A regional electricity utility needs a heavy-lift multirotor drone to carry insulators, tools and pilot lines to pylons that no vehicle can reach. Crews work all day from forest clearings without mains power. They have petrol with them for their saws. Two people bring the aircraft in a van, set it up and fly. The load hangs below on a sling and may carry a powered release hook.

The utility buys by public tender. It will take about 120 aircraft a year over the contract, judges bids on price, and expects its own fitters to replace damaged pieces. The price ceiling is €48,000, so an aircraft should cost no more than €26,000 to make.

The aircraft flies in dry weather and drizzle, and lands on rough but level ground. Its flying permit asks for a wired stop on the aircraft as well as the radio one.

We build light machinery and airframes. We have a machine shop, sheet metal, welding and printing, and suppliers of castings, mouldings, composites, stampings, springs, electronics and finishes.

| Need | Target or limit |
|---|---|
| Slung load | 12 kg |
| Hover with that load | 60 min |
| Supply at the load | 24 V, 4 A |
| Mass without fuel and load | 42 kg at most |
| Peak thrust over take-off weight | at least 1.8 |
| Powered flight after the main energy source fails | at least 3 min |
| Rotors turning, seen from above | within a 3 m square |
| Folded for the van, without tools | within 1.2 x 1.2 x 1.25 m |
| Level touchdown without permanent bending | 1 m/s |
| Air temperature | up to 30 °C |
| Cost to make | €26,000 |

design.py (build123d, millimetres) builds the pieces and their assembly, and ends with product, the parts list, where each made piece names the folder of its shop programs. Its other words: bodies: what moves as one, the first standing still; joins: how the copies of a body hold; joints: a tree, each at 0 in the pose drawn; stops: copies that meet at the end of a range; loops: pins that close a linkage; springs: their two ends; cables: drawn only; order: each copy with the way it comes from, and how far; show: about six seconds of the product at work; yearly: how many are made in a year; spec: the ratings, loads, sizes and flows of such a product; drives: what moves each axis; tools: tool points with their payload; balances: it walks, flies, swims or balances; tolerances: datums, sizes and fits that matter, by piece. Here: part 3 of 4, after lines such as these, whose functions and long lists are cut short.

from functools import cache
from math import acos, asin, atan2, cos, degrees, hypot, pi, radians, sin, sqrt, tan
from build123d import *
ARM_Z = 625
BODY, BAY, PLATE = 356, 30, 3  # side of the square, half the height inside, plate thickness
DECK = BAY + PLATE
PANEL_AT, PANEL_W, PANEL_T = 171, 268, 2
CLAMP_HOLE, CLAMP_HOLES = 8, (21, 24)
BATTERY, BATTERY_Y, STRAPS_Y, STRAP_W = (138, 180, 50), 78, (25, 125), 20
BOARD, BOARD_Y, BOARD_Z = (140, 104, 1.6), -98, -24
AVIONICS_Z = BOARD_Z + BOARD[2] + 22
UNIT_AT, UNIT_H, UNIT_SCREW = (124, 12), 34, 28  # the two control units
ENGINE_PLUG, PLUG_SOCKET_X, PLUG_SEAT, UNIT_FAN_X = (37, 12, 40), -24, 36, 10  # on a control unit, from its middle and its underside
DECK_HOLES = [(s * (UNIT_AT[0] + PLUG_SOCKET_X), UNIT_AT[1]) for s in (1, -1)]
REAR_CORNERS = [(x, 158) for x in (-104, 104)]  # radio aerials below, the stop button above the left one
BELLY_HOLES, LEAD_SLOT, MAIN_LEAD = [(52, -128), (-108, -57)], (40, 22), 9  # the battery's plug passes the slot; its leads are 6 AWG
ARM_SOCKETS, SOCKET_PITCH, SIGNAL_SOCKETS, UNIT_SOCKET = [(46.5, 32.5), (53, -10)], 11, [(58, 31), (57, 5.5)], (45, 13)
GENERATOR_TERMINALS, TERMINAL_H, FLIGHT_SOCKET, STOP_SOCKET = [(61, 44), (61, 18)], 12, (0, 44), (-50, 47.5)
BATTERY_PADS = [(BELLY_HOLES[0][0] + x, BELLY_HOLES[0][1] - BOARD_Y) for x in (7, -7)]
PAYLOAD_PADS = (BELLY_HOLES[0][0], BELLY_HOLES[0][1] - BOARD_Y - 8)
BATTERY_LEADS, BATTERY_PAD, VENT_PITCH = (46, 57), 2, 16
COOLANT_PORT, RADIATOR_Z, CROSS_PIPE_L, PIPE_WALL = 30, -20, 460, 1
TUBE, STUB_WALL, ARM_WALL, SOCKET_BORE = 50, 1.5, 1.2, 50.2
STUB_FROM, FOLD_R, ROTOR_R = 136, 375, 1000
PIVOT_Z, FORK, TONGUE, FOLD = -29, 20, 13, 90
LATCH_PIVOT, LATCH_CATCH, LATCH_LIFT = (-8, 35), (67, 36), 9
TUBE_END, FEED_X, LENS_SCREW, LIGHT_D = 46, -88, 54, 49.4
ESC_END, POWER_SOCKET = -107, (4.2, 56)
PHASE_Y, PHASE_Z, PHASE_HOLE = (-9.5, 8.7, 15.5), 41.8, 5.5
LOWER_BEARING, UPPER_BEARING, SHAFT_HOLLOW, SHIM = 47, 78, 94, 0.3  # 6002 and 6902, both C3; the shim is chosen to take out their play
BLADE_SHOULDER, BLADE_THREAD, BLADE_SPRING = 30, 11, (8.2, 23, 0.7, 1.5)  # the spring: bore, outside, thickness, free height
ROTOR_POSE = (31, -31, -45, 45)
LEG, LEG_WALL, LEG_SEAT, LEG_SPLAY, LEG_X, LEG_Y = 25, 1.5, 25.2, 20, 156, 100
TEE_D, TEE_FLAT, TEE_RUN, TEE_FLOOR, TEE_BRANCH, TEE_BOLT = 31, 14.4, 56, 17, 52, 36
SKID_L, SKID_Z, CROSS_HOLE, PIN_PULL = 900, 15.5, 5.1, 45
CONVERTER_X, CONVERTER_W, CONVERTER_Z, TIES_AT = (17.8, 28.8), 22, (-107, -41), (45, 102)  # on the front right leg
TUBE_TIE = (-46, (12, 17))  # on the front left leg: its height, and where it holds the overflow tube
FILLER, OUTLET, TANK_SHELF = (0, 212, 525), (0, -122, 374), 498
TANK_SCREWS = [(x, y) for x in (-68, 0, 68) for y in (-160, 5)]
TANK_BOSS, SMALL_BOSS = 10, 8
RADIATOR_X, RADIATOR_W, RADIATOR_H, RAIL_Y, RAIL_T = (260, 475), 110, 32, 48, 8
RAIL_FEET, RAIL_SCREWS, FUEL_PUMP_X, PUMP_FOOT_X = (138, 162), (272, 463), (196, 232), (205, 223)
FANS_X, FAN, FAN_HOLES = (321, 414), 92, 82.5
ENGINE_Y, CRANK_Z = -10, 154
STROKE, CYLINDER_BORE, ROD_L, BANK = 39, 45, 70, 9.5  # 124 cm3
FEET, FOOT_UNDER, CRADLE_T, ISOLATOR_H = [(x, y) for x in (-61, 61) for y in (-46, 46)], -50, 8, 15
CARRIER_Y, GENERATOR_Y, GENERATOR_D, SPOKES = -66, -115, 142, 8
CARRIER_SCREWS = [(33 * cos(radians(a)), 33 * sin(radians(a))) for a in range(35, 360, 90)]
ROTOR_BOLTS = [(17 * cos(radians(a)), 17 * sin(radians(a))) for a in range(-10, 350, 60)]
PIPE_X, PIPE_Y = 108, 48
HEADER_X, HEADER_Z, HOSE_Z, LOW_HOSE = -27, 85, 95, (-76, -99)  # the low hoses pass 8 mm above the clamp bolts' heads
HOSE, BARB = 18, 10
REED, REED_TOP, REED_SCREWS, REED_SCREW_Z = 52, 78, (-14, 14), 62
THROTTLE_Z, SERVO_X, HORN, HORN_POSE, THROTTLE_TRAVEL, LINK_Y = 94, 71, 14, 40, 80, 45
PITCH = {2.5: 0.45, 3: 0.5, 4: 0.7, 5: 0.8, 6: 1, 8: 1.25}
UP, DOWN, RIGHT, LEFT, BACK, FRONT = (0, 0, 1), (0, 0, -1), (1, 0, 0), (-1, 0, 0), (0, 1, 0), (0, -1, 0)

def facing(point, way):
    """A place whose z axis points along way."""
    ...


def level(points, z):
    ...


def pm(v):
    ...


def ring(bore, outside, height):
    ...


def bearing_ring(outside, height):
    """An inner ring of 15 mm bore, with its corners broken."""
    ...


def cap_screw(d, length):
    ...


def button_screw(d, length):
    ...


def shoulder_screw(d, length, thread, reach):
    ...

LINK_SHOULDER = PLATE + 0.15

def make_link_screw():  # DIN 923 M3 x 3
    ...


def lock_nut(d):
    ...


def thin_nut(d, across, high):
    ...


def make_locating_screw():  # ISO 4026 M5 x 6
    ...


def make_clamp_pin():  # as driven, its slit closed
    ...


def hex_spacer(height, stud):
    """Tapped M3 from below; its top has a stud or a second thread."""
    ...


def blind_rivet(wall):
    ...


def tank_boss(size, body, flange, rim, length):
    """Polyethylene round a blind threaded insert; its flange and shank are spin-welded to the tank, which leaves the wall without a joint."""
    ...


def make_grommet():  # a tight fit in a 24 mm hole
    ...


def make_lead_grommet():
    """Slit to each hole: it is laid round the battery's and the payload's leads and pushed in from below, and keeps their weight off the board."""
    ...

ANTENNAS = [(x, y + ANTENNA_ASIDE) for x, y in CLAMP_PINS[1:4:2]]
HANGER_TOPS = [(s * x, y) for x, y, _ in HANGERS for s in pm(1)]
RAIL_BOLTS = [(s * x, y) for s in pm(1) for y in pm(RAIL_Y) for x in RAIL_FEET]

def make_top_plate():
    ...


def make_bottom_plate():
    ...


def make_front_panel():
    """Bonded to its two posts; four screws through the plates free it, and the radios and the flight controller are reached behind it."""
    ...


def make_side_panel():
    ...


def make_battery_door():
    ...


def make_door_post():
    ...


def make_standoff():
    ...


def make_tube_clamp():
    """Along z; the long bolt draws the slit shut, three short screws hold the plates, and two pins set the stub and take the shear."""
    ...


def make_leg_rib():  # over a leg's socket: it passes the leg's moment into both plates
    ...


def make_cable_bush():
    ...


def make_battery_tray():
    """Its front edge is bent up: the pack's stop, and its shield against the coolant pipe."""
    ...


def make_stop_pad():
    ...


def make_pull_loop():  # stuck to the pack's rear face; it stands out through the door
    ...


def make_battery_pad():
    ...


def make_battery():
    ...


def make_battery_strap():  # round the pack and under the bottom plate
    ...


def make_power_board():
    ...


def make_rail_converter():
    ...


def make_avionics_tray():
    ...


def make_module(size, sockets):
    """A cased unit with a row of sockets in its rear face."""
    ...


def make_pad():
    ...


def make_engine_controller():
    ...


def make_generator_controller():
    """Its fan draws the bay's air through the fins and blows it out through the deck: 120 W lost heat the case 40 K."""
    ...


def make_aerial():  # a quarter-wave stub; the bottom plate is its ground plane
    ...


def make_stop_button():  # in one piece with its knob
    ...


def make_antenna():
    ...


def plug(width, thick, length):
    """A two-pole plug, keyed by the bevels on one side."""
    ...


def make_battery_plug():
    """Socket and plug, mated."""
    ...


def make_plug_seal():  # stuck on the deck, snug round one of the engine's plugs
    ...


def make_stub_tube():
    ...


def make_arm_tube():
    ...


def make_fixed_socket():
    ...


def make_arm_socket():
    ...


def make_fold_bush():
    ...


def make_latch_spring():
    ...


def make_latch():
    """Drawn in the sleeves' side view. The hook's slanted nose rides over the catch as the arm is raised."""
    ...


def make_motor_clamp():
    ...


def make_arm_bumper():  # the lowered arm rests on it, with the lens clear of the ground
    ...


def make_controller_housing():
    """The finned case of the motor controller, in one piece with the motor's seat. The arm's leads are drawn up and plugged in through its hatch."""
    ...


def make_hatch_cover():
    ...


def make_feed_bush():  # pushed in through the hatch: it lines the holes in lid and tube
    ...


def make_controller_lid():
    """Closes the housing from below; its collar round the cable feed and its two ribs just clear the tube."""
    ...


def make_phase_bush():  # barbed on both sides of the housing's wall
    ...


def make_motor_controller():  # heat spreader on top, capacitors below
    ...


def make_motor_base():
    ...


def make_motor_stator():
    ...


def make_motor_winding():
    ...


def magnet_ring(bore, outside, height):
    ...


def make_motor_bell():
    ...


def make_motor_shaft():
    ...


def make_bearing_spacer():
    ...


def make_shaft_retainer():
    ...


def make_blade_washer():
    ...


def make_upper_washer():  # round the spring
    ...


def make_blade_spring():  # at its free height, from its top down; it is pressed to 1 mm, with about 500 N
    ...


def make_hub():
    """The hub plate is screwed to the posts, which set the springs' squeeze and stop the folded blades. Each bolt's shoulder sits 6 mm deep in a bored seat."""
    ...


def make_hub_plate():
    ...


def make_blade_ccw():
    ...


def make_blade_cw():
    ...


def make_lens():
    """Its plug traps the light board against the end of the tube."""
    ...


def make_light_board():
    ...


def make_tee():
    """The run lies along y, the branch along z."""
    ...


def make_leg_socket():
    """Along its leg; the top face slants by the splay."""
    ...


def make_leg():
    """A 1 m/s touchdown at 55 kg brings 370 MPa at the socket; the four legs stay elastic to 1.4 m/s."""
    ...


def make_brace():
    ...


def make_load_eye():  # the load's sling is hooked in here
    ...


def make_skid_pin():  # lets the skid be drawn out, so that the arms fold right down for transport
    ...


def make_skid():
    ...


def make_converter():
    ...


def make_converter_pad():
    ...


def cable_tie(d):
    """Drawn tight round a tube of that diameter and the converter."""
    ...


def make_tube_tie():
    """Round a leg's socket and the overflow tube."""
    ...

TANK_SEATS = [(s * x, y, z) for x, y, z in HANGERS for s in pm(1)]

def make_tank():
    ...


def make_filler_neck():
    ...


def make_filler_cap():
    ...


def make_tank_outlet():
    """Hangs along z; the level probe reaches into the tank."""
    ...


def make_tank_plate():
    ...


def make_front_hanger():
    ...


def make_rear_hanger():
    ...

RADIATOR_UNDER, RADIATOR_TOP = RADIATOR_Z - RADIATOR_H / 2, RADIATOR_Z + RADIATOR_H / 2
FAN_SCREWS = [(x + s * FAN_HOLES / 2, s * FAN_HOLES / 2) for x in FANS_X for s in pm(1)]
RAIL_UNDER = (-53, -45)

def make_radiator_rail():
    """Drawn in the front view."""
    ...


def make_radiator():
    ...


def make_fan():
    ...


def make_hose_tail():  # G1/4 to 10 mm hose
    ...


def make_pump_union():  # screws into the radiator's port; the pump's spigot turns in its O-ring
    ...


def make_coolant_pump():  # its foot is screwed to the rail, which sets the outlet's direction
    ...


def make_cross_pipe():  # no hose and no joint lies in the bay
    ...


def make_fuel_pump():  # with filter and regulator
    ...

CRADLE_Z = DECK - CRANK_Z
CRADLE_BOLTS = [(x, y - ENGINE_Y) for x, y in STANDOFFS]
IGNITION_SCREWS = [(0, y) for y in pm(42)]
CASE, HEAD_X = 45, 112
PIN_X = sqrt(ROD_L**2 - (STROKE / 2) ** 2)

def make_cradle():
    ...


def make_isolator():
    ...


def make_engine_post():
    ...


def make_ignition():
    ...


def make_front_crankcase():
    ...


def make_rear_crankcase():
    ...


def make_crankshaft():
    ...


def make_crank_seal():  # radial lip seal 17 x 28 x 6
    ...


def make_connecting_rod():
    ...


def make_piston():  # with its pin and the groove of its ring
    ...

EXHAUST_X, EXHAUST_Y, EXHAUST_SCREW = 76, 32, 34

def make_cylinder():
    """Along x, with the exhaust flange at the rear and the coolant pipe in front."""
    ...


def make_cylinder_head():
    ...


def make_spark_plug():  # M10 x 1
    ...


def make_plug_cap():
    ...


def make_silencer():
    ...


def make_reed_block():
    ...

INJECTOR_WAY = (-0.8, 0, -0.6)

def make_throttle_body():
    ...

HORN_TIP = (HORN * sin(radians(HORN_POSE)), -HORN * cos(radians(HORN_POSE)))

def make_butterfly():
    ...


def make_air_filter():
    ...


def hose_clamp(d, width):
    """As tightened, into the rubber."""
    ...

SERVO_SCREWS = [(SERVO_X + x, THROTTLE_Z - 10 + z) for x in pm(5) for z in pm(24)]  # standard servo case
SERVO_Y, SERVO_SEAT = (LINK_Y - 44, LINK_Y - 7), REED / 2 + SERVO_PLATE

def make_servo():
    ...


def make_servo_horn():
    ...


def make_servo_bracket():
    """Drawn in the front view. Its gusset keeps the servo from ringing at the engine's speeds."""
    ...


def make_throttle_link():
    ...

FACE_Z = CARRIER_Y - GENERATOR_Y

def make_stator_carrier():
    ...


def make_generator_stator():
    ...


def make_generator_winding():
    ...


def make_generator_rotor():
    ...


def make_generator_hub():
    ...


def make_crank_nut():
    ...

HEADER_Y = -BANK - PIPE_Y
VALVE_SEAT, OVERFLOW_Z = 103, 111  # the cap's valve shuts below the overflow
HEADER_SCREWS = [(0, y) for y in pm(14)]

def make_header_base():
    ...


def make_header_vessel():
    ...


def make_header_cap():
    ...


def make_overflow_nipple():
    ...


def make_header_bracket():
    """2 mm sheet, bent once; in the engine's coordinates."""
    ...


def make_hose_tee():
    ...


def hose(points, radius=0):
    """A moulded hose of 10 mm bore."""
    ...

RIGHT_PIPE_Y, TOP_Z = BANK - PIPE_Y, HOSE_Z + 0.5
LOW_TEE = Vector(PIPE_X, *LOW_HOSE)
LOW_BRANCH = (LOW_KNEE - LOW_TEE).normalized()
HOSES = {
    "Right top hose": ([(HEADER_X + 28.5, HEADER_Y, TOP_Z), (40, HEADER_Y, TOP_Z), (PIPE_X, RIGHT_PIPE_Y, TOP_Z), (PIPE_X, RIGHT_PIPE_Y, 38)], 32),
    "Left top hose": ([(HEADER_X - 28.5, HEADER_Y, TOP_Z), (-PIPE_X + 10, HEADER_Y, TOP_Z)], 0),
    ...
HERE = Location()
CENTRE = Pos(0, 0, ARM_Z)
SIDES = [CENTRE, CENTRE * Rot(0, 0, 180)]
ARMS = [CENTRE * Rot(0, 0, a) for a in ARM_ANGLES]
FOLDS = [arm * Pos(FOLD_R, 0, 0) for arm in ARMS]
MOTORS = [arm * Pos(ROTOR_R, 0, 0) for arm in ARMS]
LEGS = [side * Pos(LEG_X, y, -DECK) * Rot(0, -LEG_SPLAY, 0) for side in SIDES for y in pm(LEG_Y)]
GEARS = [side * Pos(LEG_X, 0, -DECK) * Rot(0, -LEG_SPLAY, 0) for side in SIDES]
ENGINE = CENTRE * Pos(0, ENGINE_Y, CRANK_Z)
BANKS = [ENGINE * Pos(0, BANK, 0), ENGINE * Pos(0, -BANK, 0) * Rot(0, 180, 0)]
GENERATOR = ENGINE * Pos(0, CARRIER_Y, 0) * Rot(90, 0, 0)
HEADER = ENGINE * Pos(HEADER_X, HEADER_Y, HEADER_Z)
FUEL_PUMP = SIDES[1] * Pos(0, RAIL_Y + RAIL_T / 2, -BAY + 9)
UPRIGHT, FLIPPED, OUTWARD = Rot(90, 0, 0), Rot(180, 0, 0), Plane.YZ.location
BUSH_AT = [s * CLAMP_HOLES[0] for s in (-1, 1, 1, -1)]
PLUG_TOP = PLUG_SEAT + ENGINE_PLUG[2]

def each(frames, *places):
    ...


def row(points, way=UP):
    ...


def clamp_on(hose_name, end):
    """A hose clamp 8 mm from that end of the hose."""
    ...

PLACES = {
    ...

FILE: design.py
    "Tank plate screw": row(level(TANK_SCREWS, TANK_SHELF + 1 + PANEL_T)),
    "Front hanger": [Pos(x, y, z + 1) for x, y, z in TANK_SEATS[:2]],
    "Rear hanger": [Pos(x, y, z + 1) for x, y, z in TANK_SEATS[2:]],
    "Hanger screw": each([CENTRE], *row(level(HANGER_TOPS, -BAY))),
    "Radiator rail": each(SIDES, *[Pos(0, y, 0) * UPRIGHT for y in pm(RAIL_Y)]),
    "Rail screw": each([CENTRE], *row(level(RAIL_BOLTS, -DECK), DOWN)),
    "Radiator": SIDES,
    "Long radiator screw": each(SIDES, *row([(RAIL_SCREWS[0], y, RAIL_UNDER[0]) for y in pm(RAIL_Y)], DOWN)),
    "Short radiator screw": each(SIDES, *row([(RAIL_SCREWS[1], y, RAIL_UNDER[1]) for y in pm(RAIL_Y)], DOWN)),
    "Fan": each(SIDES, *[Pos(x, 0, RADIATOR_TOP) for x in FANS_X]),
    "Fan screw": each(SIDES, *row(level(FAN_SCREWS, RADIATOR_TOP + 25))),
    "Hose tail": [side * facing((RADIATOR_X[0], s * COOLANT_PORT, RADIATOR_Z), LEFT) for side, s in ((SIDES[0], -1), (SIDES[1], -1), (SIDES[1], 1))]
    + [HEADER * facing((s * 22, 0, TOP_Z - HEADER_Z), (s, 0, 0)) for s in pm(1)],
    "Pump union": [CENTRE * facing((RADIATOR_X[0], COOLANT_PORT, RADIATOR_Z), LEFT)],
    "Coolant pump": [CENTRE * Pos(RADIATOR_X[0], COOLANT_PORT, RADIATOR_Z)],
    "Pump screw": each([CENTRE], *row([(x, RAIL_Y + RAIL_T / 2, RADIATOR_Z) for x in PUMP_FOOT_X], BACK)),
    "Cross pipe": [CENTRE * Pos(-CROSS_PIPE_L / 2, -COOLANT_PORT, RADIATOR_Z) * OUTWARD],
    "Fuel pump": [FUEL_PUMP],
    "Fuel pump screw": each([FUEL_PUMP], *row([(x, 3, 0) for x in FUEL_PUMP_X], BACK)),
    "Cradle": [ENGINE * Pos(0, 0, CRADLE_Z)],
    "Cradle bolt": each([ENGINE], *row(level(CRADLE_BOLTS, CRADLE_Z + CRADLE_T))),
    "Ignition module": [ENGINE * Pos(0, 0, CRADLE_Z + CRADLE_T)],
    "Ignition screw": each([ENGINE], *row(level(IGNITION_SCREWS, CRADLE_Z + CRADLE_T + 3))),
    "Isolator": each([ENGINE], *row(level(FEET, CRADLE_Z + CRADLE_T))),
    "Engine post": each([ENGINE], *row(level(FEET, CRADLE_Z + CRADLE_T + ISOLATOR_H))),
    "Foot bolt": each([ENGINE], *row(level(FEET, FOOT_UNDER + 6))),
    "Front crankcase": [ENGINE],
    "Rear crankcase": [ENGINE],
    "Main bearing": [ENGINE * facing((0, s * 30, 0), (0, s, 0)) for s in pm(1)],
    "Crank seal": [ENGINE * facing((0, s * 42, 0), (0, s, 0)) for s in pm(1)],
    "Crankshaft": [ENGINE],
    "Connecting rod": each(BANKS, Pos(0, 0, STROKE / 2) * Rot(0, degrees(asin(STROKE / 2 / ROD_L)), 0)),
    "Piston": each(BANKS, Pos(PIN_X, 0, 0)),
    "Cylinder": BANKS,
    "Cylinder head": BANKS,
    "Spark plug": each(BANKS, facing((140, 0, 0), RIGHT)),
    "Plug cap": [BANKS[0], BANKS[1] * FLIPPED],
    "Reed block": [ENGINE],
    "Throttle body": [ENGINE],
    "Butterfly": [ENGINE * Pos(0, 0, THROTTLE_Z)],
    "Silencer": each(BANKS, Pos(EXHAUST_X, EXHAUST_Y, 0)),
    "Silencer screw": each(BANKS, *row([(EXHAUST_X, EXHAUST_Y + 4, z) for z in pm(EXHAUST_SCREW)], BACK)),
    "Air filter": [ENGINE],
    "Filter clamp": [ENGINE * Pos(0, 0, 143)],
    "Servo bracket": [ENGINE * Pos(0, SERVO_SEAT, 0) * UPRIGHT],
    "Servo bracket screw": each([ENGINE], *row([(x, SERVO_SEAT, REED_SCREW_Z) for x in REED_SCREWS], BACK)),
    "Bracket screw": each([ENGINE], *row([(x, -REED / 2 - 2, REED_SCREW_Z) for x in REED_SCREWS], FRONT)),
    "Servo": [ENGINE * Pos(SERVO_X, 0, THROTTLE_Z)],
    "Servo horn": [ENGINE * Pos(SERVO_X, 0, THROTTLE_Z)],
    "Servo screw": each([ENGINE], *row([(x, SERVO_SEAT + 2.5, z) for x, z in SERVO_SCREWS], BACK)),
    "Throttle link": [ENGINE * Pos(HORN_TIP[0], LINK_Y + PLATE + 0.1, THROTTLE_Z + HORN_TIP[1]) * UPRIGHT],
    "Link screw": each([ENGINE], *row([(x + HORN_TIP[0], LINK_Y + LINK_SHOULDER, THROTTLE_Z + HORN_TIP[1]) for x in (0, SERVO_X)], BACK)),
    "Stator carrier": [GENERATOR],
    "Carrier screw": each([GENERATOR], *row(level(CARRIER_SCREWS, 4))),
    "Generator stator": [GENERATOR],
    "Generator winding": [GENERATOR],
    "Generator rotor": [GENERATOR],
    "Generator magnet ring": [GENERATOR * Pos(0, 0, 7)],
    "Generator hub": [GENERATOR],
    "Rotor bolt": each([GENERATOR], *row(level(ROTOR_BOLTS, FACE_Z))),
    "Crank nut": [GENERATOR * Pos(0, 0, FACE_Z)],
    "Header bracket": [ENGINE],
    "Header base": [HEADER],
    "Header screw": each([HEADER], *row(level(HEADER_SCREWS, -2), DOWN)),
    "Header seal": [HEADER * Pos(0, 0, 22.5)],
    "Header vessel": [HEADER],
    "Header cap": [HEADER],
    "Overflow nipple": [HEADER * facing((-16, 0, OVERFLOW_Z), LEFT)],
    "Hose tee": [ENGINE * Pos(-PIPE_X, HEADER_Y, TOP_Z), ENGINE * Plane(origin=LOW_TEE, x_dir=RIGHT, z_dir=-LOW_BRANCH).location],
    **{name: [ENGINE] for name in HOSES},
    "Hose clamp": [clamp_on(name, end) for name in HOSES for end in (0, -1)],
}


# ======== The product's words
def copies(name, k=None, of=4):
    """The names of a piece's copies; with k, those of that arm (or of that one of so many sets)."""
    names = [f"{name}-{n + 1}" for n in range(len(PLACES[name]))]
    return names if k is None else names[k * len(names) // of:(k + 1) * len(names) // of]


def every(names, k=None, of=4):
    return [copy for name in names for copy in copies(name, k, of)]


def place_of(copy):
    name, _, number = copy.rpartition("-")
    return PLACES[name][int(number) - 1]


def point(place, *local):
    return [round(v, 3) for v in (place * Pos(*local)).position]


def heading(place, way):
    return [round(v, 5) for v in (place * Pos(*way)).position - place.position]


def put(names, way=UP, travel=40, frame=None, **more):
    """Steps that bring the copies in from way, in their own coordinates or in frame's; one step for each direction."""
    steps = {}
    for copy in copies(names) if isinstance(names, str) else names:
        steps.setdefault(tuple(heading(frame or place_of(copy), way)), []).append(copy)
    return [{"put": names, "from": list(way), "travel": travel, **more} for way, names in steps.items()]


def group(name, steps, frame, way, travel):
    return [{"group": name, "steps": steps}, {"put": [f"@{name}"], "from": heading(frame, way), "travel": travel}]


def first(*names):
    return [{"put": list(names)}]


def thread(d, start, end, male=False, pitch=None):
    return {"male": male, "d": d, "pitch": pitch or PITCH[d], "from": list(start), "to": list(end)}


def tapped(d, points, way, depth):
    return [thread(d, p, Vector(p) + Vector(way) * depth) for p in points]


def made(name, material, finish, **more):
    return {name: {"folder": name.lower().replace(" ", "_"), "material": material, "finish": finish, **more}}


def bought(name, what, finish=None, material=None, grams=None, **more):
    words = {"bought": what, "finish": finish, "material": material, "grams": grams, **more}
    return {name: {key: value for key, value in words.items() if value is not None}}


def shoulder(name, d, length, size, reach):
    return bought(name, f"shoulder screw ISO 7379 {d} x {length}, M{size}, class 12.9, zinc flake", "zinc steel", "alloy steel 42CrMo4", threads=[thread(size, (0, 0, -length), (0, 0, -length - reach), True)])


def hinge(name, on, moves, place, at, axis, **more):
    return {"name": name, "type": "hinge", "on": on, "moves": moves, "at": point(place, *at), "axis": heading(place, axis), **more}


def slide(name, place, at, axis, **more):
    return hinge(name, "frame", name, place, at, axis, **more) | {"type": "slide"}


ALU, ALU_HARD, ALU_SHEET, STAINLESS, POM = "aluminium 6061-T6", "aluminium 7075-T6", "aluminium 5052-H32", "stainless steel 303", "acetal (POM)"
STEEL, CORE_STEEL = "alloy steel 42CrMo4", "electrical steel M270-35A"
BLACK, GREY, DARK = "black anodised", "#a4a8ae anodised", "#34363b anodised"
ENGINE_UNIT, SERVO_UNIT = "two-stroke flat-twin engine 124 cm3 7.3 kW, liquid-cooled, injected", "throttle servo 5 V 1.5 N m, metal gears"
MOTOR_UNIT, GENERATOR_UNIT = "frameless outrunner motor 10822, 60 rpm/V, 58 V 4 kW", "frameless outrunner generator 12826, 58 V 6 kW, NO20 laminations, magnets to 150 C"
ARM_NAMES = ("front left", "front right", "rear right", "rear left")
SIDE_NAMES = ("right", "left")
FOUR, TWO = range(4), range(2)
ENGINE_PARTS = ["Front crankcase", "Rear crankcase", "Main bearing", "Crank seal", "Crankshaft", "Connecting rod", "Piston", "Cylinder", "Cylinder head", "Spark plug", "Reed block", "Throttle body", "Butterfly"]
ON_ARM = ["Arm socket", "Arm tube", "Arm rivet", "Fold bush", "Motor clamp", "Pinch screw", "Locating screw", "Arm bumper", "Controller housing", "Phase bush", "Motor controller", "Controller screw", "Controller lid", "Lid screw",
          "Feed bush", "Hatch cover", "Cover screw", "Motor screw", "Motor base", "Motor stator", "Motor winding", "Stator screw", "Lower bearing outer", "Upper bearing outer", "Light board", "Lens", "Lens screw"]
ON_ROTOR = ["Lower bearing inner", "Upper bearing inner", "Bearing spacer", "Preload shim", "Motor shaft", "Shaft retainer", "Retainer screw", "Motor bell", "Motor magnet ring", "Hub", "Hub screw",
            "Blade washer", "Upper washer", "Blade spring", "Hub plate", "Post screw", "Blade bolt"]
BLADE_COPIES = [f"Blade {hand}-{n}" for pair in ((1, 2), (3, 4)) for hand in ("CCW", "CW") for n in pair]
BLADE_NAMES = [f"{arm} blade {n}" for arm in ARM_NAMES for n in (1, 2)]


def gear_steps(k):
    """One side of the landing gear, built on the bench and pushed into its two sockets."""
    frame, legs, tees = GEARS[k], copies("Leg", k, 2), copies("Tee", k, 2)
    bolts, nuts = copies("Cross bolt", k, 2), copies("Cross nut", k, 2)
    top = lambda names: [n for i, n in enumerate(names) if i % 4 == 0]
    low = lambda names: [n for i, n in enumerate(names) if i % 4]
    leg = lambda i: first(legs[i]) + put([tees[2 * i]], DOWN, 320, frame) + put([tees[2 * i + 1]], DOWN, 40, frame)
    steps = leg(0) + put(copies("Brace", k, 2), BACK, 40, frame) + group(f"leg {k + 1}", leg(1), frame, BACK, 40) + put(copies("Skid", k, 2), BACK, 600, frame) + put(copies("Skid pin", k, 2)) + put(low(bolts), travel=50) + put(low(nuts))
    steps += put(copies("Load eye", k, 2)) + put(copies("Eye nut", k, 2), travel=15)
    return group(f"gear {k + 1}", steps, frame, DOWN, 50) + put(top(bolts), travel=50) + put(top(nuts))


def stub_steps(k):
    c = lambda name: copies(name, k)
    inner, outer = c("Tube clamp")
    steps = first(*c("Stub tube")) + put(c("Fixed socket"), RIGHT, 65) + put(c("Stub rivet"), travel=12) + put([outer], DOWN, 170) + put([inner], DOWN, 30)
    return group(f"stub {k + 1}", steps, CENTRE, UP, 80)


def arm_steps(k):
    """Motor, drive unit and arm, each built on the bench; then the arm is hung on its pivot. The unit slides on without the arm's leads:
    they hang out of the stub, and are drawn through the arm and up through the hatch last."""
    c, frame = lambda *names: every(names, k), MOTORS[k]
    bell = first(*c("Motor bell")) + put(c("Motor magnet ring"), DOWN)
    motor = (first(*c("Motor base")) + put(c("Lower bearing outer", "Lower bearing inner"), DOWN, 20) + put(c("Bearing spacer")) + put(c("Preload shim"), UP, 15) + put(c("Upper bearing outer", "Upper bearing inner"), UP, 15)
             + put(c("Motor stator", "Motor winding")) + put(c("Stator screw")) + put(c("Motor shaft"), UP, 45) + put(c("Shaft retainer"), DOWN, 15) + put(c("Retainer screw"), UP, 20)
             + group(f"bell {k + 1}", bell, frame, UP, 60) + put(c("Hub"), UP, 15) + put(c("Hub screw")))
    housing = first(*c("Controller housing")) + put(c("Phase bush"), travel=8) + put(c("Motor controller"), DOWN) + put(c("Controller screw")) + put(c("Controller lid"), DOWN, 15) + put(c("Lid screw"), travel=15)
    unit = motor + group(f"controller {k + 1}", housing, frame, DOWN, 20) + put(c("Motor clamp"), DOWN, 20) + put(c("Motor screw"), travel=95)
    arm = (first(*c("Arm socket")) + put(c("Fold bush"), travel=15) + put(c("Arm tube"), travel=65) + put(c("Arm rivet"), travel=12) + group(f"drive unit {k + 1}", unit, frame, RIGHT, 270)
           + group(f"light {k + 1}", first(*c("Lens")) + put(c("Light board"), DOWN, 10), frame, RIGHT, 20) + put(c("Lens screw"), travel=12) + put(c("Locating screw"), travel=10) + put(c("Pinch screw"), travel=30)
           + put(c("Arm bumper"), DOWN, 15) + put(c("Latch bolt")[1:]) + put(c("Latch nut")[1:], travel=12))
    return (group(f"arm {k + 1}", arm, frame, RIGHT, 30) + put(c("Fold bolt"), travel=55) + put(c("Fold nut"), travel=15) + put(c("Latch spring"), travel=20) + put(c("Latch"), UP, 25, frame)
            + put(c("Latch bolt")[:1]) + put(c("Latch nut")[:1], travel=12) + put(c("Feed bush"), travel=50) + put(c("Hatch cover"), travel=15) + put(c("Cover screw"), travel=15))


def hose_steps(names):
    """Both clamps are slipped over the barbs; then the hose is bent and pushed on under them."""
    steps = []
    for name in names:
        steps += put(copies("Hose clamp", list(HOSES).index(name), len(HOSES)), UP, 14) + [{"put": copies(name), "in_place": "threaded"}]
    return steps


def short_hose_steps(name):
    """A straight hose goes over the barb or pipe at its start, and its clamps over it."""
    near, far = copies("Hose clamp", list(HOSES).index(name), len(HOSES))
    return put(copies(name), UP, 25, place_of(near)) + put([near], UP, 50) + put([far], DOWN, 20)


def order():
    tank = (first("Tank-1") + put("Tank boss", travel=25) + put("Tank insert", travel=20) + put("Filler neck") + put("Filler cap") + put("Tank outlet", travel=100) + put("Tank plate") + put("Tank plate screw")
            + put("Front hanger") + put("Rear hanger"))
    radiator = lambda k: (first(*copies("Radiator", k, 2)) + put(copies("Fan", k, 2)[:1]) + put(copies("Fan", k, 2)[1:]) + put(copies("Fan screw", k, 2))
                          + (put(["Hose tail-2", "Hose tail-3"]) if k else put(["Hose tail-1"]) + put("Pump union") + put("Coolant pump", LEFT, 15)))
    rotor = first("Generator rotor-1") + put("Generator magnet ring", DOWN, 40) + put("Generator hub", DOWN, 50) + put("Rotor bolt")
    header = (first("Header base-1") + put(["Hose tail-4", "Hose tail-5"]) + [{"put": ["Header seal-1"], "from": list(UP), "travel": 20}] + put("Header vessel") + put("Overflow nipple") + put("Header cap")
              + put("Header bracket", DOWN) + put("Header screw") + short_hose_steps("Left top hose") + put(["Hose tee-1"], LEFT, 25) + short_hose_steps("Left riser hose"))
    servo = first("Servo bracket-1") + put(["Servo-1", "Servo horn-1"], BACK, 45) + put("Servo screw")
    engine = (group("engine", first(*every(ENGINE_PARTS)), ENGINE, UP, 60) + put("Foot bolt", travel=200) + group("header", header, ENGINE, UP, 120) + group("servo", servo, ENGINE, BACK, 60) + put("Servo bracket screw", travel=15)
              + put("Bracket screw", travel=15) + put("Throttle link", BACK, 20, ENGINE) + put("Link screw") + group("air filter", first("Air filter-1") + put("Filter clamp", DOWN, 20), ENGINE, UP, 40) + put("Plug cap", RIGHT, 30) + put("Stator carrier", travel=70) + put("Carrier screw")
              + put(["Generator stator-1", "Generator winding-1"], travel=70) + group("generator rotor", rotor, GENERATOR, UP, 70) + put("Crank nut"))
    stack = first("Avionics tray-1") + put("Damping pad") + put("Flight controller") + put("Receiver") + put("Telemetry radio")
    board = first("Power board-1") + put("Rail converter", travel=20) + put("Board spacer", DOWN, 15) + put("Tray spacer")
    lid = first("Top plate-1") + put("Stop button", travel=25) + put("Stop nut", travel=25) + put("Plug seal", travel=15)
    posts, belly, deck = copies("Door post"), copies("Belly screw"), copies("Deck screw")
    front = group("front cover", first("Front panel-1") + put(posts[2:], BACK, 15), CENTRE, FRONT, 40) + put(belly[-2:], travel=20) + put(deck[2:])
    return (first("Bottom plate-1") + put("Grommet") + put("Aerial", travel=15) + put("Aerial nut", travel=15) + put("Leg socket", DOWN, 20, CENTRE) + put("Socket screw") + put("Standoff") + put(posts[:2]) + put(belly[:-2])
            + put("Radiator rail", UP, 40, CENTRE) + put("Rail screw") + put("Fuel pump", BACK) + put("Fuel pump screw") + put("Battery tray") + put("Tray screw")
            + put("Generator controller") + put("Engine controller") + put("Unit screw")
            + put("Battery pad", travel=70) + put("Stop pad") + put("Battery", travel=70) + put("Pull loop", BACK, 15) + [{"put": copies("Battery strap"), "in_place": "threaded"}]
            + [step for k in FOUR for step in stub_steps(k)] + put("Lower clamp screw") + put("Cable bush", travel=20) + put("Leg rib", travel=70) + put("Side panel", UP, 70, CENTRE)
            # The board comes with the battery's and the payload's leads on it. All its plugs and terminals are made up, and the arms' leads laid in the stubs, while the bay is open
            + group("board", board, CENTRE, UP, 70) + put("Board screw", travel=15) + put("Lead grommet", DOWN, 15) + group("avionics", stack, CENTRE, UP, 50) + put("Avionics screw")
            + [step for k in TWO for step in gear_steps(k)] + group("deck", lid, CENTRE, UP, 40) + put("Clamp pin", travel=15) + put("Upper clamp screw") + put("Clamp bolt", travel=55)
            + put("Rib screw", travel=85) + put(deck[:2]) + front + put("Cross pipe", UP, 420) + short_hose_steps("Left cross hose") + short_hose_steps("Right cross hose")
            + group("tank", tank, CENTRE, DOWN, 330) + put("Hanger screw", travel=85) + put("Antenna") + put("Battery door") + put("Door screw")
            + [step for k in TWO for step in group(f"radiator {k + 1}", radiator(k), SIDES[k], RIGHT, 80)] + put("Long radiator screw") + put("Short radiator screw") + put("Pump screw", travel=18)
            + put("Cradle") + put("Cradle bolt") + put("Ignition module") + put("Ignition screw") + put("Isolator") + put("Engine post") + engine + put("Phase plug", travel=30) + put("Loom plug", travel=30)
            + put("Silencer", BACK) + put("Silencer screw", travel=16) + put(["Hose tee-2"], FRONT, 30, CENTRE) + hose_steps([name for name, (_, bend) in HOSES.items() if bend]) + put("Battery plug", DOWN)
            + put("Converter pad", RIGHT, 15) + put("Payload converter", RIGHT, 15) + [{"put": copies(f"{name} cable tie"), "in_place": "tied"} for name in ("Upper", "Lower")] + put("Payload plug", DOWN, 20)
            + [{"put": copies("Tube tie"), "in_place": "tied"}]
            + [step for k in FOUR for step in arm_steps(k)]
            + put("Blade washer") + put(BLADE_COPIES) + put("Upper washer") + put("Blade spring") + put("Hub plate") + put("Blade bolt") + put("Post screw"))


# ======== Cables and tubes
RED_WIRE, BLACK_WIRE, FUEL_TUBE, CLEAR_TUBE = "#c8323c rubber", "black rubber", "#c9c23a rubber", "#dcdcd8 rubber"
BOARD_TOP, UNIT_SIDE, UNIT_FRONT = BOARD_Z + BOARD[2], UNIT_AT[0] + 36, UNIT_AT[1] - 27
FLIGHT_PORT = (BOARD_Y + 25, AVIONICS_Z + PANEL_T + 13)  # y and z of the flight controller's sockets


def via(place, *points, body="frame"):
    return [(body, (place * Pos(*p)).position) for p in points]


def listed(d, finish, through):
    return {"d": d, "finish": finish, "through": [[body, [round(v, 2) for v in p], [round(v, 4) for v in way]] for body, p, way in through]}


def laid(d, finish, corners):
    """A cable in straights, with bends of 3.4 diameters at the corners."""
    ways = [(b - a).normalized() for (_, a), (_, b) in zip(corners, corners[1:])]
    through = [(*corners[0], ways[0])]
    for (body, spot), before, after in zip(corners[1:], ways, ways[1:]):
        back = max(3.4 * d * tan(radians(before.get_angle(after)) / 2), d)
        through += [(body, spot - before * back, before), (body, spot + after * back, after)] if before.get_angle(after) > 0.5 else [(body, spot, after)]
    return listed(d, finish, through + [(*corners[-1], ways[-1])])


def hung(d, finish, start, points, end=None):
    """A cable that sags through the points; it leaves along start and arrives along end."""
    chords = [b - a for (_, a), (_, b) in zip(points, points[1:])]
    ways = [Vector(start), *[a / a.length**2 + b / b.length**2 for a, b in zip(chords, chords[1:])], Vector(end or chords[-1])]
    return listed(d, finish, [(*spot, way.normalized()) for spot, way in zip(points, ways)])


def on_board(socket, side=1, dy=0):
    return (side * socket[0], BOARD_Y + socket[1] + dy)


def arm_cables(k):
    """Plus, minus and signal from the board to the motor controller, with a wave of slack in the stub; then the phases and the light."""
    side, front, arm = (1 if k in (1, 2) else -1), k < 2, f"{ARM_NAMES[k]} arm"
    starts = [on_board(ARM_SOCKETS[front], side, dy) for dy in pm(-SOCKET_PITCH / 2)] + [on_board(SIGNAL_SOCKETS[front], side)]
    cables = []
    for (x, y), d, finish, z, w, feed, end in zip(starts, (5, 5, 3), (RED_WIRE, BLACK_WIRE, BLACK_WIRE), (7, 13, 19), (*pm(-POWER_SOCKET[0]), 0), (FEED_X, FEED_X, FEED_X - 5), (POWER_SOCKET[1], POWER_SOCKET[1], 54.5)):
        inside = [(x, y, BOARD_TOP), (x, y, z)] + ([] if front else [(side * 87, -35, z)]) + [(side * 87, -87 if front else 87, z)]
        lift = 0 if d == 5 else 6
        wave = [(r, w, h + lift) for r, h in ((190, 12), (222, -17), (254, 12), (286, -17), (318, 10))]
        stub = via(ARMS[k], (150, w / 2, z), *wave, (FOLD_R - 28, w, lift - 12))
        outer = via(FOLDS[k], (40, w, lift - 12), body=arm) + via(MOTORS[k], (-160, w, lift - 12), (feed, w, lift - 12), (feed, w, end), (ESC_END - 3 * (d == 5), w, end), body=arm)
        cables.append(laid(d, finish, via(CENTRE, *inside) + stub + outer))
    for y in PHASE_Y:
        cables.append(laid(4, BLACK_WIRE, via(MOTORS[k], (ESC_END, y, 56), (-98, y, 56), (-76, y, PHASE_Z), (-41.5, y, PHASE_Z), (-41.5, y, 55.7), body=arm)))
    return cables + [laid(2.5, BLACK_WIRE, via(MOTORS[k], (ESC_END, 0, 57.6), (FEED_X + 5, 0, 57.6), (FEED_X + 5, 0, 0), (TUBE_END, 0, 0), body=arm))]


def side_cables(side):
    """The control unit's feed, two fans, the GNSS antenna, and a radio with its aerial's coax, on the right (1) or the left (-1)."""
    way = lambda *points: via(CENTRE, *[(side * x, y, z) for x, y, z in points])
    (x, y), (port_y, port_z), fan_y = on_board(UNIT_SOCKET), FLIGHT_PORT, 3 * VENT_PITCH + 3
    radio_z, front, rear, (u, v), aerial = AVIONICS_Z + PANEL_T + 6, int(side > 0), 2 + (side < 0), ANTENNAS[1], REAR_CORNERS[1]
    bush = lambda k, z, *radii: via(ARMS[k], *[(r, BUSH_AT[k], CLAMP_HOLES[1] + z) for r in radii])
    return [
        laid(5, BLACK_WIRE, way((x, y, BOARD_TOP), (x, y, 0), (84, -78, 0), (120, -60, -2), (120, UNIT_FRONT, -2))),
        laid(3, BLACK_WIRE, way((UNIT_SIDE, 0, 1), (178, 0, 1), (194, 0, 16), (FANS_X[0] - FAN / 2, 0, 16))),
        laid(3, BLACK_WIRE, way((UNIT_SIDE, 2 * VENT_PITCH, 1), (177, 2 * VENT_PITCH, 1), (184, fan_y - 4, 4), (265, fan_y, 4), (372, fan_y, 4), (386, FAN / 2, 4))),
        laid(2.5, BLACK_WIRE, way((u - 8.1, v + 8.1, DECK + 8), (u - 17, v + 15, DECK + 8)) + via(ARMS[front], (235, side * 13, 26)) + bush(front, 0, 190, 85) + way((11, -45, 22), (11, port_y, port_z))),
        laid(2, BLACK_WIRE, way((26, BOARD_Y - 34, radio_z), (38, BOARD_Y - 34, radio_z), (38, -60, port_z), (22, -60, port_z), (22, port_y, port_z))),
        laid(2, BLACK_WIRE, way((*aerial, 9 - DECK), (*aerial, -4), (110, 148, 20)) + bush(rear, 1.3, 172, 127) + way((86.5, 80, 28), (86.5, -80, 28), (20, BOARD_Y - 38, 28), (20, BOARD_Y - 38, radio_z + 6))),
    ]


def stop_cable():
    (x, y), socket = REAR_CORNERS[0], on_board(STOP_SOCKET)
    bush = via(ARMS[3], *[(r, BUSH_AT[3], CLAMP_HOLES[1] - 1.1) for r in (170, 128)])
    return laid(2.5, BLACK_WIRE, via(CENTRE, (x, y - 5.4, 18)) + bush + via(CENTRE, (-86.5, 80, 24), (-86.5, -20, 24), (*socket, 28), (*socket, BOARD_TOP)))


def engine_cables():
    """Three phases and the engine's loom, each to its plug above the deck, and the spark plugs' leads."""
    x, y = DECK_HOLES[0][0], DECK_HOLES[0][1] - ENGINE_Y
    under, cables = PLUG_TOP - BAY - CRANK_Z, []
    for angle, dy, knee, drop in zip((0, -9, -18), (11, 0, -11), ((88, -41, -42), (81, -41, -44), (74, -22, -52)), (-64, -72, -80)):
        u, v = 57.5 * cos(radians(angle)), 57.5 * sin(radians(angle))
        cables.append(laid(6, BLACK_WIRE, via(ENGINE, (u, CARRIER_Y - 3, v), (u, -50, v), knee, (x, y + dy, drop), (x, y + dy, under))))
    loom = {"injector": (-12, -80, (-68, -27, -58), (-64, -42, -22), (-62, -42, 20), (-58, -24, 46), (-40, -12, 70), (-27, -6, 98)),
            "coolant sensor": (-6, -84, (-124, -BANK, -62), (-124, -BANK, -38)),
            "ignition": (0, -95, (-29, 22, -95)),
            "crank sensor": (6, -84, (-60, 10.7, -54), (-30, 10.7, -56), (-20, 10.7, -CASE)),
            "servo": (12, -80, (-70, 22, -62), (48, 22, -58), (58, -24, -45), (58, -24, 50), (SERVO_X - 6, SERVO_Y[0], 70))}
    for dy, drop, *points in loom.values():
        cables.append(laid(3, BLACK_WIRE, via(ENGINE, (-x, y + dy, under), (-x, y + dy, drop), *points)))
    for s in pm(1):
        cables.append(hung(5, BLACK_WIRE, DOWN, via(ENGINE, (s * 193, s * BANK, -34), (s * 174, s * 7 + 3, -70), (s * 140, -40, -103), (s * 100, -56, -108), (s * 55, -61, -102), (s * 15, -34, -96)), BACK))
    return cables


def hanging_cables():
    """The battery's loop and plug, its data lead, the level sensor's lead, and the fuel, overflow and breather tubes."""
    plug, cables = PLACES["Battery plug"][0], []
    for x, s, bulge in zip(BATTERY_LEADS, pm(1), (146, 208)):
        over = [(x, BATTERY_Y + BATTERY[1] / 2, ARM_Z), (x, 197, ARM_Z - 12), (x + 2, 208, ARM_Z - 40), (x + 5, 190, 551), (x + 12, 165, 541), (x + 40, 120, 548 + 6 * s), (128 + 6 * s, 70, 560), (162 + 6 * s, -20, 540), (172 + 8 * s, -36, 470), (bulge, -36, 372), (bulge + s, -41, 340)]
        cables.append(hung(10, BLACK_WIRE, BACK, via(HERE, *over) + via(plug, (s * 15, 0, -44)), (-s, -0.2, -0.9)))
    for pad_, finish, s in zip(BATTERY_PADS, (RED_WIRE, BLACK_WIRE), (1, -1)):
        x, y = on_board(pad_)
        over = [(x, y, ARM_Z + BOARD_Z), (x, y, ARM_Z - DECK - 3), (x + 16, y + 32, 546 + 4 * s), (125, -44, 538 + 6 * s), (167 + 6 * s, -52, 490), (168 + 6 * s, -53, 410)]
        cables.append(hung(MAIN_LEAD, finish, DOWN, via(HERE, *over) + via(plug, (s * 6, 0, 0)), heading(plug, DOWN)))
    (x, y), (_, front, z), door = BELLY_HOLES[1], OUTLET, -sum(BATTERY_LEADS) / 2
    loop = [(door, BATTERY_Y + BATTERY[1] / 2, ARM_Z), (door - 4, 220, 614), (-66, 250, 574), (-82, 226, 538), (-89, 186, 546), (-88, 135, 574),
            (-90, 50, 572), (x + 6, y + 40, 554), (x + 3, y + 8, 570), (x + 3, y, ARM_Z - DECK + 3)]
    cables.append(hung(7, BLACK_WIRE, BACK, via(HERE, *loop) + via(CENTRE, (x + 5, y + 11, -9), (x + 10, UNIT_FRONT, 0)), BACK))
    cables.append(hung(4, BLACK_WIRE, (0.2, 0, -1), via(HERE, (23, front, z - 24), (5, front, 305), (-64, front, 267), (-126, front, 289), (-166, -112, 403), (-167, -84, 496), (-138, -54, 555), (x - 5, y, ARM_Z - DECK - 3))
                       + via(CENTRE, (x - 4, y + 2, -18), (x - 4, y + 18, -4), (x - 4, UNIT_FRONT, -2)), BACK))
    cables.append(hung(6, FUEL_TUBE, LEFT, via(HERE, (-14, front, z - 37), (-69, front - 8, 326), (-157, front - 8, 380), (-209, front, 491), (-228, -86, 556)) + via(FUEL_PUMP, (FUEL_PUMP_X[1] - 8, 18, -9)), UP))
    cables.append(hung(6, FUEL_TUBE, UP, via(FUEL_PUMP, (FUEL_PUMP_X[0], 14, 41)) + via(ENGINE, (-160, -38, -78), (-110, -34, -62), (-86, -48, -36), (-84, -46, 25), (-72, -14, 62), (-34.6, 0, 94.8)), -Vector(INJECTOR_WAY)))
    cables.append(hung(7, CLEAR_TUBE, LEFT, via(HEADER, (-36, 0, OVERFLOW_Z)) + via(HERE, (-100, -78, 946), (-152, -100, 810), (-190, -112, 680), (-192, -121, 600)) + via(LEGS[3], (*TUBE_TIE[1], TUBE_TIE[0]), (7, 20.5, -70)) + via(HERE, (-177, -124, 424))))
    cables.append(hung(6, CLEAR_TUBE, (1, -0.6, 0), via(ENGINE, (14, -33, 182), (58, -38, 150), (25, -5, 122)), LEFT))
    return cables


def payload_cables():
    """The converter's feed from the power board, and the two leads of its plug."""
    (x, y), leg, middle, top = on_board(PAYLOAD_PADS), LEGS[0], sum(CONVERTER_X) / 2, CONVERTER_Z[1]
    feed = via(CENTRE, (x, y, BOARD_Z), (x, y, -49), (150, y, -46), (196, y, -52)) + via(leg, (middle, y + LEG_Y, -60), (middle, -CONVERTER_W / 2, -60))
    leads = [hung(2.5, finish, heading(leg, UP), via(leg, (middle, 3 * s, top), (35 + 1.8 * s, 1.5 * s, -28.5 + 1.8 * s)) + via(PLACES["Payload plug"][0], (3.6 * s, 0, 0)), heading(leg, DOWN))
             for s, finish in zip(pm(1), (RED_WIRE, BLACK_WIRE))]
    return [laid(3.5, BLACK_WIRE, feed), *leads]


def wiring():
    (port_y, port_z), (x, y) = FLIGHT_PORT, on_board(FLIGHT_SOCKET)
    feeds = [laid(MAIN_LEAD, finish, via(CENTRE, (out, UNIT_FRONT, -6), (out, stud[1], -6), (*stud, BOARD_TOP + TERMINAL_H + 3))) for finish, out, stud in zip((RED_WIRE, BLACK_WIRE), (94, 104), map(on_board, GENERATOR_TERMINALS))]
    pumps = [laid(3, BLACK_WIRE, via(CENTRE, (UNIT_SIDE, VENT_PITCH, 1), (192, VENT_PITCH, 1), (196, COOLANT_PORT - 6.5, RADIATOR_Z + 11.3))),
             laid(3, BLACK_WIRE, via(CENTRE, (-UNIT_SIDE, -11, 1), (-172, -VENT_PITCH, 2), (-214, -VENT_PITCH, 8)) + via(FUEL_PUMP, (214, 2, 24)))]
    flight = [laid(4, BLACK_WIRE, via(CENTRE, (x, port_y, port_z), (x, y, port_z), (x, y, BOARD_TOP)))]
    return [c for k in FOUR for c in arm_cables(k)] + side_cables(1) + side_cables(-1) + [stop_cable()] + feeds + pumps + flight + engine_cables() + hanging_cables() + payload_cables()


RADIATOR_THREADS = (tapped(3, [(x, y, RADIATOR_UNDER) for x in RAIL_SCREWS for y in pm(RAIL_Y)], UP, 11) + tapped(4, level(FAN_SCREWS, RADIATOR_TOP), DOWN, 8)
                    + [thread(13.2, (RADIATOR_X[0], y, RADIATOR_Z), (RADIATOR_X[0] + 9, y, RADIATOR_Z), False, 1.337) for y in pm(COOLANT_PORT)])
HOSE_ENDS = [("Hose tail-5", "Cylinder-1"), ("Hose tail-4", "Hose tee-1"), ("Hose tee-1", "Cylinder-2"), ("Hose tee-1", "Hose tail-2"), ("Cylinder-2", "Hose tee-2"), ("Cylinder-1", "Hose tee-2"),
             ("Hose tail-3", "Cross pipe-1"), ("Hose tail-1", "Cross pipe-1"), ("Hose tee-2", "Coolant pump-1")]


def stowed(k):
    """Before an arm folds, its hub is turned across it, both blades are laid along it, and its latch is pressed."""
    arm = ARM_NAMES[k]
    return {f"{arm} rotor": (90 - ROTOR_POSE[k]) * (-1) ** k, f"{arm} blade 1": 90, f"{arm} blade 2": -90, f"{arm} latch": LATCH_LIFT}


def unpinned(side):
    return {f"skid pin {2 * side + n}": PIN_PULL for n in (1, 2)}


def unskidded(k):
    """The last third of an arm's fold needs the skid on its side drawn out."""
    side = int(k in (0, 3))
    return {**unpinned(side), f"{SIDE_NAMES[side]} skid": SKID_L * (-1) ** (k + 1)}

def joins(name, other, how):
    """Joins each copy of name to the copy of other on its arm."""
    return [[a, b, how] for k in FOUR for a in copies(name, k) for b in copies(other, k)]


def placed(name, shape):
    return [place * shape for place in PLACES[name]]


if __name__ == "__main__":
    assembly = Compound(children=[
        *placed("Bottom plate", make_bottom_plate()),  # Bottom plate
        *placed("Top plate", make_top_plate()),  # Top plate
        *placed("Front panel", make_front_panel()),  # Front panel
        *placed("Side panel", make_side_panel()),  # Side panel
        *placed("Battery door", make_battery_door()),  # Battery door
        *placed("Door post", make_door_post()),  # Door post
        *placed("Door screw", button_screw(4, 12)),  # Door screw
        *placed("Standoff", make_standoff()),  # Standoff
        *placed("Belly screw", cap_screw(5, 12)),  # Belly screw
        *placed("Deck screw", cap_screw(5, 12)),  # Deck screw
        *placed("Tube clamp", make_tube_clamp()),  # Tube clamp
        *placed("Clamp bolt", cap_screw(5, 45)),  # Clamp bolt
        *placed("Upper clamp screw", cap_screw(5, 12)),  # Upper clamp screw
        *placed("Lower clamp screw", cap_screw(5, 12)),  # Lower clamp screw
        *placed("Clamp pin", make_clamp_pin()),  # Clamp pin
        *placed("Grommet", make_grommet()),  # Grommet
        *placed("Lead grommet", make_lead_grommet()),  # Lead grommet
        *placed("Cable bush", make_cable_bush()),  # Cable bush
        *placed("Battery tray", make_battery_tray()),  # Battery tray
        *placed("Tray screw", button_screw(3, 6)),  # Tray screw
        *placed("Battery pad", make_battery_pad()),  # Battery pad
        *placed("Stop pad", make_stop_pad()),  # Stop pad
        *placed("Battery", make_battery()),  # Battery
        *placed("Battery strap", make_battery_strap()),  # Battery strap
        *placed("Pull loop", make_pull_loop()),  # Pull loop
        *placed("Board spacer", hex_spacer(BOARD_Z + BAY, stud=True)),  # Board spacer
        *placed("Board screw", button_screw(3, 6)),  # Board screw
        *placed("Power board", make_power_board()),  # Power board
        *placed("Rail converter", make_rail_converter()),  # Rail converter
        *placed("Tray spacer", hex_spacer(22, stud=False)),  # Tray spacer
        *placed("Avionics tray", make_avionics_tray()),  # Avionics tray
        *placed("Avionics screw", button_screw(3, 8)),  # Avionics screw
        *placed("Damping pad", make_pad()),  # Damping pad
        *placed("Flight controller", make_module((70, 44, 20), 5)),  # Flight controller
        *placed("Receiver", make_module((22, 28, 12), 1)),  # Receiver
        *placed("Telemetry radio", make_module((22, 28, 12), 1)),  # Telemetry radio
        *placed("Generator controller", make_generator_controller()),  # Generator controller
        *placed("Engine controller", make_engine_controller()),  # Engine controller
        *placed("Unit screw", button_screw(4, 10)),  # Unit screw
        *placed("Phase plug", plug(*ENGINE_PLUG)),  # Phase plug
        *placed("Loom plug", plug(*ENGINE_PLUG)),  # Loom plug
        *placed("Plug seal", make_plug_seal()),  # Plug seal
        *placed("Antenna", make_antenna()),  # Antenna
        *placed("Aerial", make_aerial()),  # Aerial
        *placed("Aerial nut", thin_nut(6, 8, 2.5)),  # Aerial nut
        *placed("Stop button", make_stop_button()),  # Stop button
        *placed("Stop nut", thin_nut(12, 15, 3)),  # Stop nut
        *placed("Battery plug", make_battery_plug()),  # Battery plug
        *placed("Stub tube", make_stub_tube()),  # Stub tube
        *placed("Fixed socket", make_fixed_socket()),  # Fixed socket
        *placed("Stub rivet", blind_rivet(STUB_WALL)),  # Stub rivet
        *placed("Arm socket", make_arm_socket()),  # Arm socket
        *placed("Arm tube", make_arm_tube()),  # Arm tube
        *placed("Arm rivet", blind_rivet(ARM_WALL)),  # Arm rivet
        *placed("Fold bush", make_fold_bush()),  # Fold bush
        *placed("Fold bolt", shoulder_screw(8, 2 * FORK, 6, 11)),  # Fold bolt
        *placed("Fold nut", lock_nut(6)),  # Fold nut
        *placed("Latch", make_latch()),  # Latch
        *placed("Latch spring", make_latch_spring()),  # Latch spring
        *placed("Latch bolt", shoulder_screw(6, 25, 5, 9.5)),  # Latch bolt
        *placed("Latch nut", lock_nut(5)),  # Latch nut
        *placed("Motor clamp", make_motor_clamp()),  # Motor clamp
        *placed("Pinch screw", cap_screw(4, 20)),  # Pinch screw
        *placed("Locating screw", make_locating_screw()),  # Locating screw
        *placed("Arm bumper", make_arm_bumper()),  # Arm bumper
        *placed("Controller housing", make_controller_housing()),  # Controller housing
        *placed("Phase bush", make_phase_bush()),  # Phase bush
        *placed("Motor controller", make_motor_controller()),  # Motor controller
        *placed("Controller screw", cap_screw(3, 12)),  # Controller screw
        *placed("Controller lid", make_controller_lid()),  # Controller lid
        *placed("Lid screw", button_screw(3, 8)),  # Lid screw
        *placed("Feed bush", make_feed_bush()),  # Feed bush
        *placed("Hatch cover", make_hatch_cover()),  # Hatch cover
        *placed("Cover screw", button_screw(3, 8)),  # Cover screw
        *placed("Motor screw", cap_screw(5, 25)),  # Motor screw
        *placed("Motor base", make_motor_base()),  # Motor base
        *placed("Motor stator", make_motor_stator()),  # Motor stator
        *placed("Motor winding", make_motor_winding()),  # Motor winding
        *placed("Stator screw", cap_screw(4, 12)),  # Stator screw
        *placed("Lower bearing outer", ring(20.4, 32, 9)),  # Lower bearing outer
        *placed("Upper bearing outer", ring(19.2, 28, 7)),  # Upper bearing outer
        *placed("Light board", make_light_board()),  # Light board
        *placed("Lens", make_lens()),  # Lens
        *placed("Lens screw", button_screw(3, 10)),  # Lens screw
        *placed("Lower bearing inner", bearing_ring(20.4, 9)),  # Lower bearing inner
        *placed("Upper bearing inner", bearing_ring(19.2, 7)),  # Upper bearing inner
        *placed("Bearing spacer", make_bearing_spacer()),  # Bearing spacer
        *placed("Preload shim", ring(15.1, 19, SHIM)),  # Preload shim
        *placed("Motor shaft", make_motor_shaft()),  # Motor shaft
        *placed("Shaft retainer", make_shaft_retainer()),  # Shaft retainer
        *placed("Retainer screw", cap_screw(6, 12)),  # Retainer screw
        *placed("Motor bell", make_motor_bell()),  # Motor bell
        *placed("Motor magnet ring", magnet_ring(109, 116, 26)),  # Motor magnet ring
        *placed("Hub", make_hub()),  # Hub
        *placed("Hub screw", cap_screw(4, 25)),  # Hub screw
        *placed("Blade washer", make_blade_washer()),  # Blade washer
        *placed("Upper washer", make_upper_washer()),  # Upper washer
        *placed("Blade spring", make_blade_spring()),  # Blade spring
        *placed("Hub plate", make_hub_plate()),  # Hub plate
        *placed("Post screw", button_screw(4, 12)),  # Post screw
        *placed("Blade bolt", shoulder_screw(8, BLADE_SHOULDER, 6, BLADE_THREAD)),  # Blade bolt
        *placed("Blade CCW", make_blade_ccw()),  # Blade CCW
        *placed("Blade CW", make_blade_cw()),  # Blade CW
        *placed("Leg socket", make_leg_socket()),  # Leg socket
        *placed("Socket screw", cap_screw(4, 10)),  # Socket screw
        *placed("Leg rib", make_leg_rib()),  # Leg rib
        *placed("Rib screw", cap_screw(4, 75)),  # Rib screw
        *placed("Leg", make_leg()),  # Leg
        *placed("Tee", make_tee()),  # Tee
        *placed("Brace", make_brace()),  # Brace
        *placed("Load eye", make_load_eye()),  # Load eye
        *placed("Eye nut", lock_nut(5)),  # Eye nut
        *placed("Skid", make_skid()),  # Skid
        *placed("Cross bolt", button_screw(5, 35)),  # Cross bolt
        *placed("Skid pin", make_skid_pin()),  # Skid pin
        *placed("Cross nut", lock_nut(5)),  # Cross nut
        *placed("Converter pad", make_converter_pad()),  # Converter pad
        *placed("Payload converter", make_converter()),  # Payload converter
        *placed("Upper cable tie", cable_tie(TEE_D)),  # Upper cable tie
        *placed("Lower cable tie", cable_tie(LEG)),  # Lower cable tie
        *placed("Tube tie", make_tube_tie()),  # Tube tie
        *placed("Payload plug", plug(16, 8, 16)),  # Payload plug
        *placed("Tank", make_tank()),  # Tank
        *placed("Tank boss", tank_boss(5, TANK_BOSS, 15, 1, 14)),  # Tank boss
        *placed("Tank insert", tank_boss(3, SMALL_BOSS, 12, 0.8, 10)),  # Tank insert
        *placed("Filler neck", make_filler_neck()),  # Filler neck
        *placed("Filler cap", make_filler_cap()),  # Filler cap
        *placed("Tank outlet", make_tank_outlet()),  # Tank outlet
        *placed("Tank plate", make_tank_plate()),  # Tank plate
        *placed("Tank plate screw", button_screw(5, 10)),  # Tank plate screw
        *placed("Front hanger", make_front_hanger()),  # Front hanger
        *placed("Rear hanger", make_rear_hanger()),  # Rear hanger
        *placed("Hanger screw", cap_screw(5, 12)),  # Hanger screw
        *placed("Radiator rail", make_radiator_rail()),  # Radiator rail
        *placed("Rail screw", button_screw(4, 10)),  # Rail screw
        *placed("Radiator", make_radiator()),  # Radiator
        *placed("Long radiator screw", cap_screw(3, 25)),  # Long radiator screw
        *placed("Short radiator screw", cap_screw(3, 16)),  # Short radiator screw
        *placed("Fan", make_fan()),  # Fan
        *placed("Fan screw", cap_screw(4, 30)),  # Fan screw
        *placed("Hose tail", make_hose_tail()),  # Hose tail
        *placed("Pump union", make_pump_union()),  # Pump union
        *placed("Coolant pump", make_coolant_pump()),  # Coolant pump
        *placed("Pump screw", cap_screw(3, 14)),  # Pump screw
        *placed("Cross pipe", make_cross_pipe()),  # Cross pipe
        *placed("Fuel pump", make_fuel_pump()),  # Fuel pump
        *placed("Fuel pump screw", cap_screw(3, 10)),  # Fuel pump screw
        *placed("Cradle", make_cradle()),  # Cradle
        *placed("Cradle bolt", cap_screw(5, 20)),  # Cradle bolt
        *placed("Ignition module", make_ignition()),  # Ignition module
        *placed("Ignition screw", cap_screw(4, 10)),  # Ignition screw
        *placed("Isolator", make_isolator()),  # Isolator
        *placed("Engine post", make_engine_post()),  # Engine post
        *placed("Foot bolt", cap_screw(6, 16)),  # Foot bolt
        *placed("Front crankcase", make_front_crankcase()),  # Front crankcase
        *placed("Rear crankcase", make_rear_crankcase()),  # Rear crankcase
        *placed("Main bearing", ring(17, 40, 12)),  # Main bearing
        *placed("Crank seal", make_crank_seal()),  # Crank seal
        *placed("Crankshaft", make_crankshaft()),  # Crankshaft
        *placed("Connecting rod", make_connecting_rod()),  # Connecting rod
        *placed("Piston", make_piston()),  # Piston
        *placed("Cylinder", make_cylinder()),  # Cylinder
        *placed("Cylinder head", make_cylinder_head()),  # Cylinder head
        *placed("Spark plug", make_spark_plug()),  # Spark plug
        *placed("Plug cap", make_plug_cap()),  # Plug cap
        *placed("Reed block", make_reed_block()),  # Reed block
        *placed("Throttle body", make_throttle_body()),  # Throttle body
        *placed("Butterfly", make_butterfly()),  # Butterfly
        *placed("Silencer", make_silencer()),  # Silencer
        *placed("Silencer screw", cap_screw(5, 12)),  # Silencer screw
        *placed("Air filter", make_air_filter()),  # Air filter
        *placed("Filter clamp", hose_clamp(56.5, 11)),  # Filter clamp
        *placed("Servo bracket", make_servo_bracket()),  # Servo bracket
        *placed("Servo bracket screw", cap_screw(4, 12)),  # Servo bracket screw
        *placed("Bracket screw", cap_screw(4, 10)),  # Bracket screw
        *placed("Servo", make_servo()),  # Servo
        *placed("Servo horn", make_servo_horn()),  # Servo horn
        *placed("Servo screw", cap_screw(3, 6)),  # Servo screw
        *placed("Throttle link", make_throttle_link()),  # Throttle link
        *placed("Link screw", make_link_screw()),  # Link screw
        *placed("Stator carrier", make_stator_carrier()),  # Stator carrier
        *placed("Carrier screw", cap_screw(5, 12)),  # Carrier screw
        *placed("Generator stator", make_generator_stator()),  # Generator stator
        *placed("Generator winding", make_generator_winding()),  # Generator winding
        *placed("Generator rotor", make_generator_rotor()),  # Generator rotor
        *placed("Generator magnet ring", magnet_ring(129, 138, 28)),  # Generator magnet ring
        *placed("Generator hub", make_generator_hub()),  # Generator hub
        *placed("Rotor bolt", cap_screw(5, 14)),  # Rotor bolt
        *placed("Crank nut", make_crank_nut()),  # Crank nut
        *placed("Header bracket", make_header_bracket()),  # Header bracket
        *placed("Header base", make_header_base()),  # Header base
        *placed("Header screw", cap_screw(4, 10)),  # Header screw
        *placed("Header seal", Torus(21.25, 1.25)),  # Header seal
        *placed("Header vessel", make_header_vessel()),  # Header vessel
        *placed("Header cap", make_header_cap()),  # Header cap
        *placed("Overflow nipple", make_overflow_nipple()),  # Overflow nipple
        *placed("Hose tee", make_hose_tee()),  # Hose tee
        *placed("Right top hose", hose(*HOSES["Right top hose"])),  # Right top hose
        *placed("Left top hose", hose(*HOSES["Left top hose"])),  # Left top hose
        *placed("Left riser hose", hose(*HOSES["Left riser hose"])),  # Left riser hose
        *placed("Radiator hose", hose(*HOSES["Radiator hose"])),  # Radiator hose
        *placed("Left bottom hose", hose(*HOSES["Left bottom hose"])),  # Left bottom hose
        *placed("Right bottom hose", hose(*HOSES["Right bottom hose"])),  # Right bottom hose
        *placed("Left cross hose", hose(*HOSES["Left cross hose"])),  # Left cross hose
        *placed("Right cross hose", hose(*HOSES["Right cross hose"])),  # Right cross hose
        *placed("Pump hose", hose(*HOSES["Pump hose"])),  # Pump hose
        *placed("Hose clamp", hose_clamp(HOSE - 1, 8)),  # Hose clamp
    ])

product = {
    "name": "Hybrid heavy-lift quadcopter",
    "yearly": 120,
    # Every screw that goes into metal is set with thread locker
    "pieces": {
        **made("Bottom plate", ALU_HARD, BLACK),
        **made("Top plate", ALU_HARD, BLACK),
        **made("Front panel", ALU_SHEET, GREY),
        **made("Side panel", ALU_SHEET, BLACK),
        **made("Battery door", ALU_SHEET, BLACK),
        **made("Door post", ALU, BLACK),
        **bought("Door screw", "ISO7380 M4x12"),
        **made("Standoff", ALU, "red anodised"),
        **bought("Belly screw", "ISO4762 M5x12"),
        **bought("Deck screw", "ISO4762 M5x12"),
        **made("Tube clamp", ALU, BLACK),
        **bought("Clamp bolt", "ISO4762 M5x45"),
        **bought("Upper clamp screw", "ISO4762 M5x12"),
        **bought("Lower clamp screw", "ISO4762 M5x12"),
        **bought("Clamp pin", "spring pin ISO 8752 4 x 10", "blackened steel", "spring steel"),
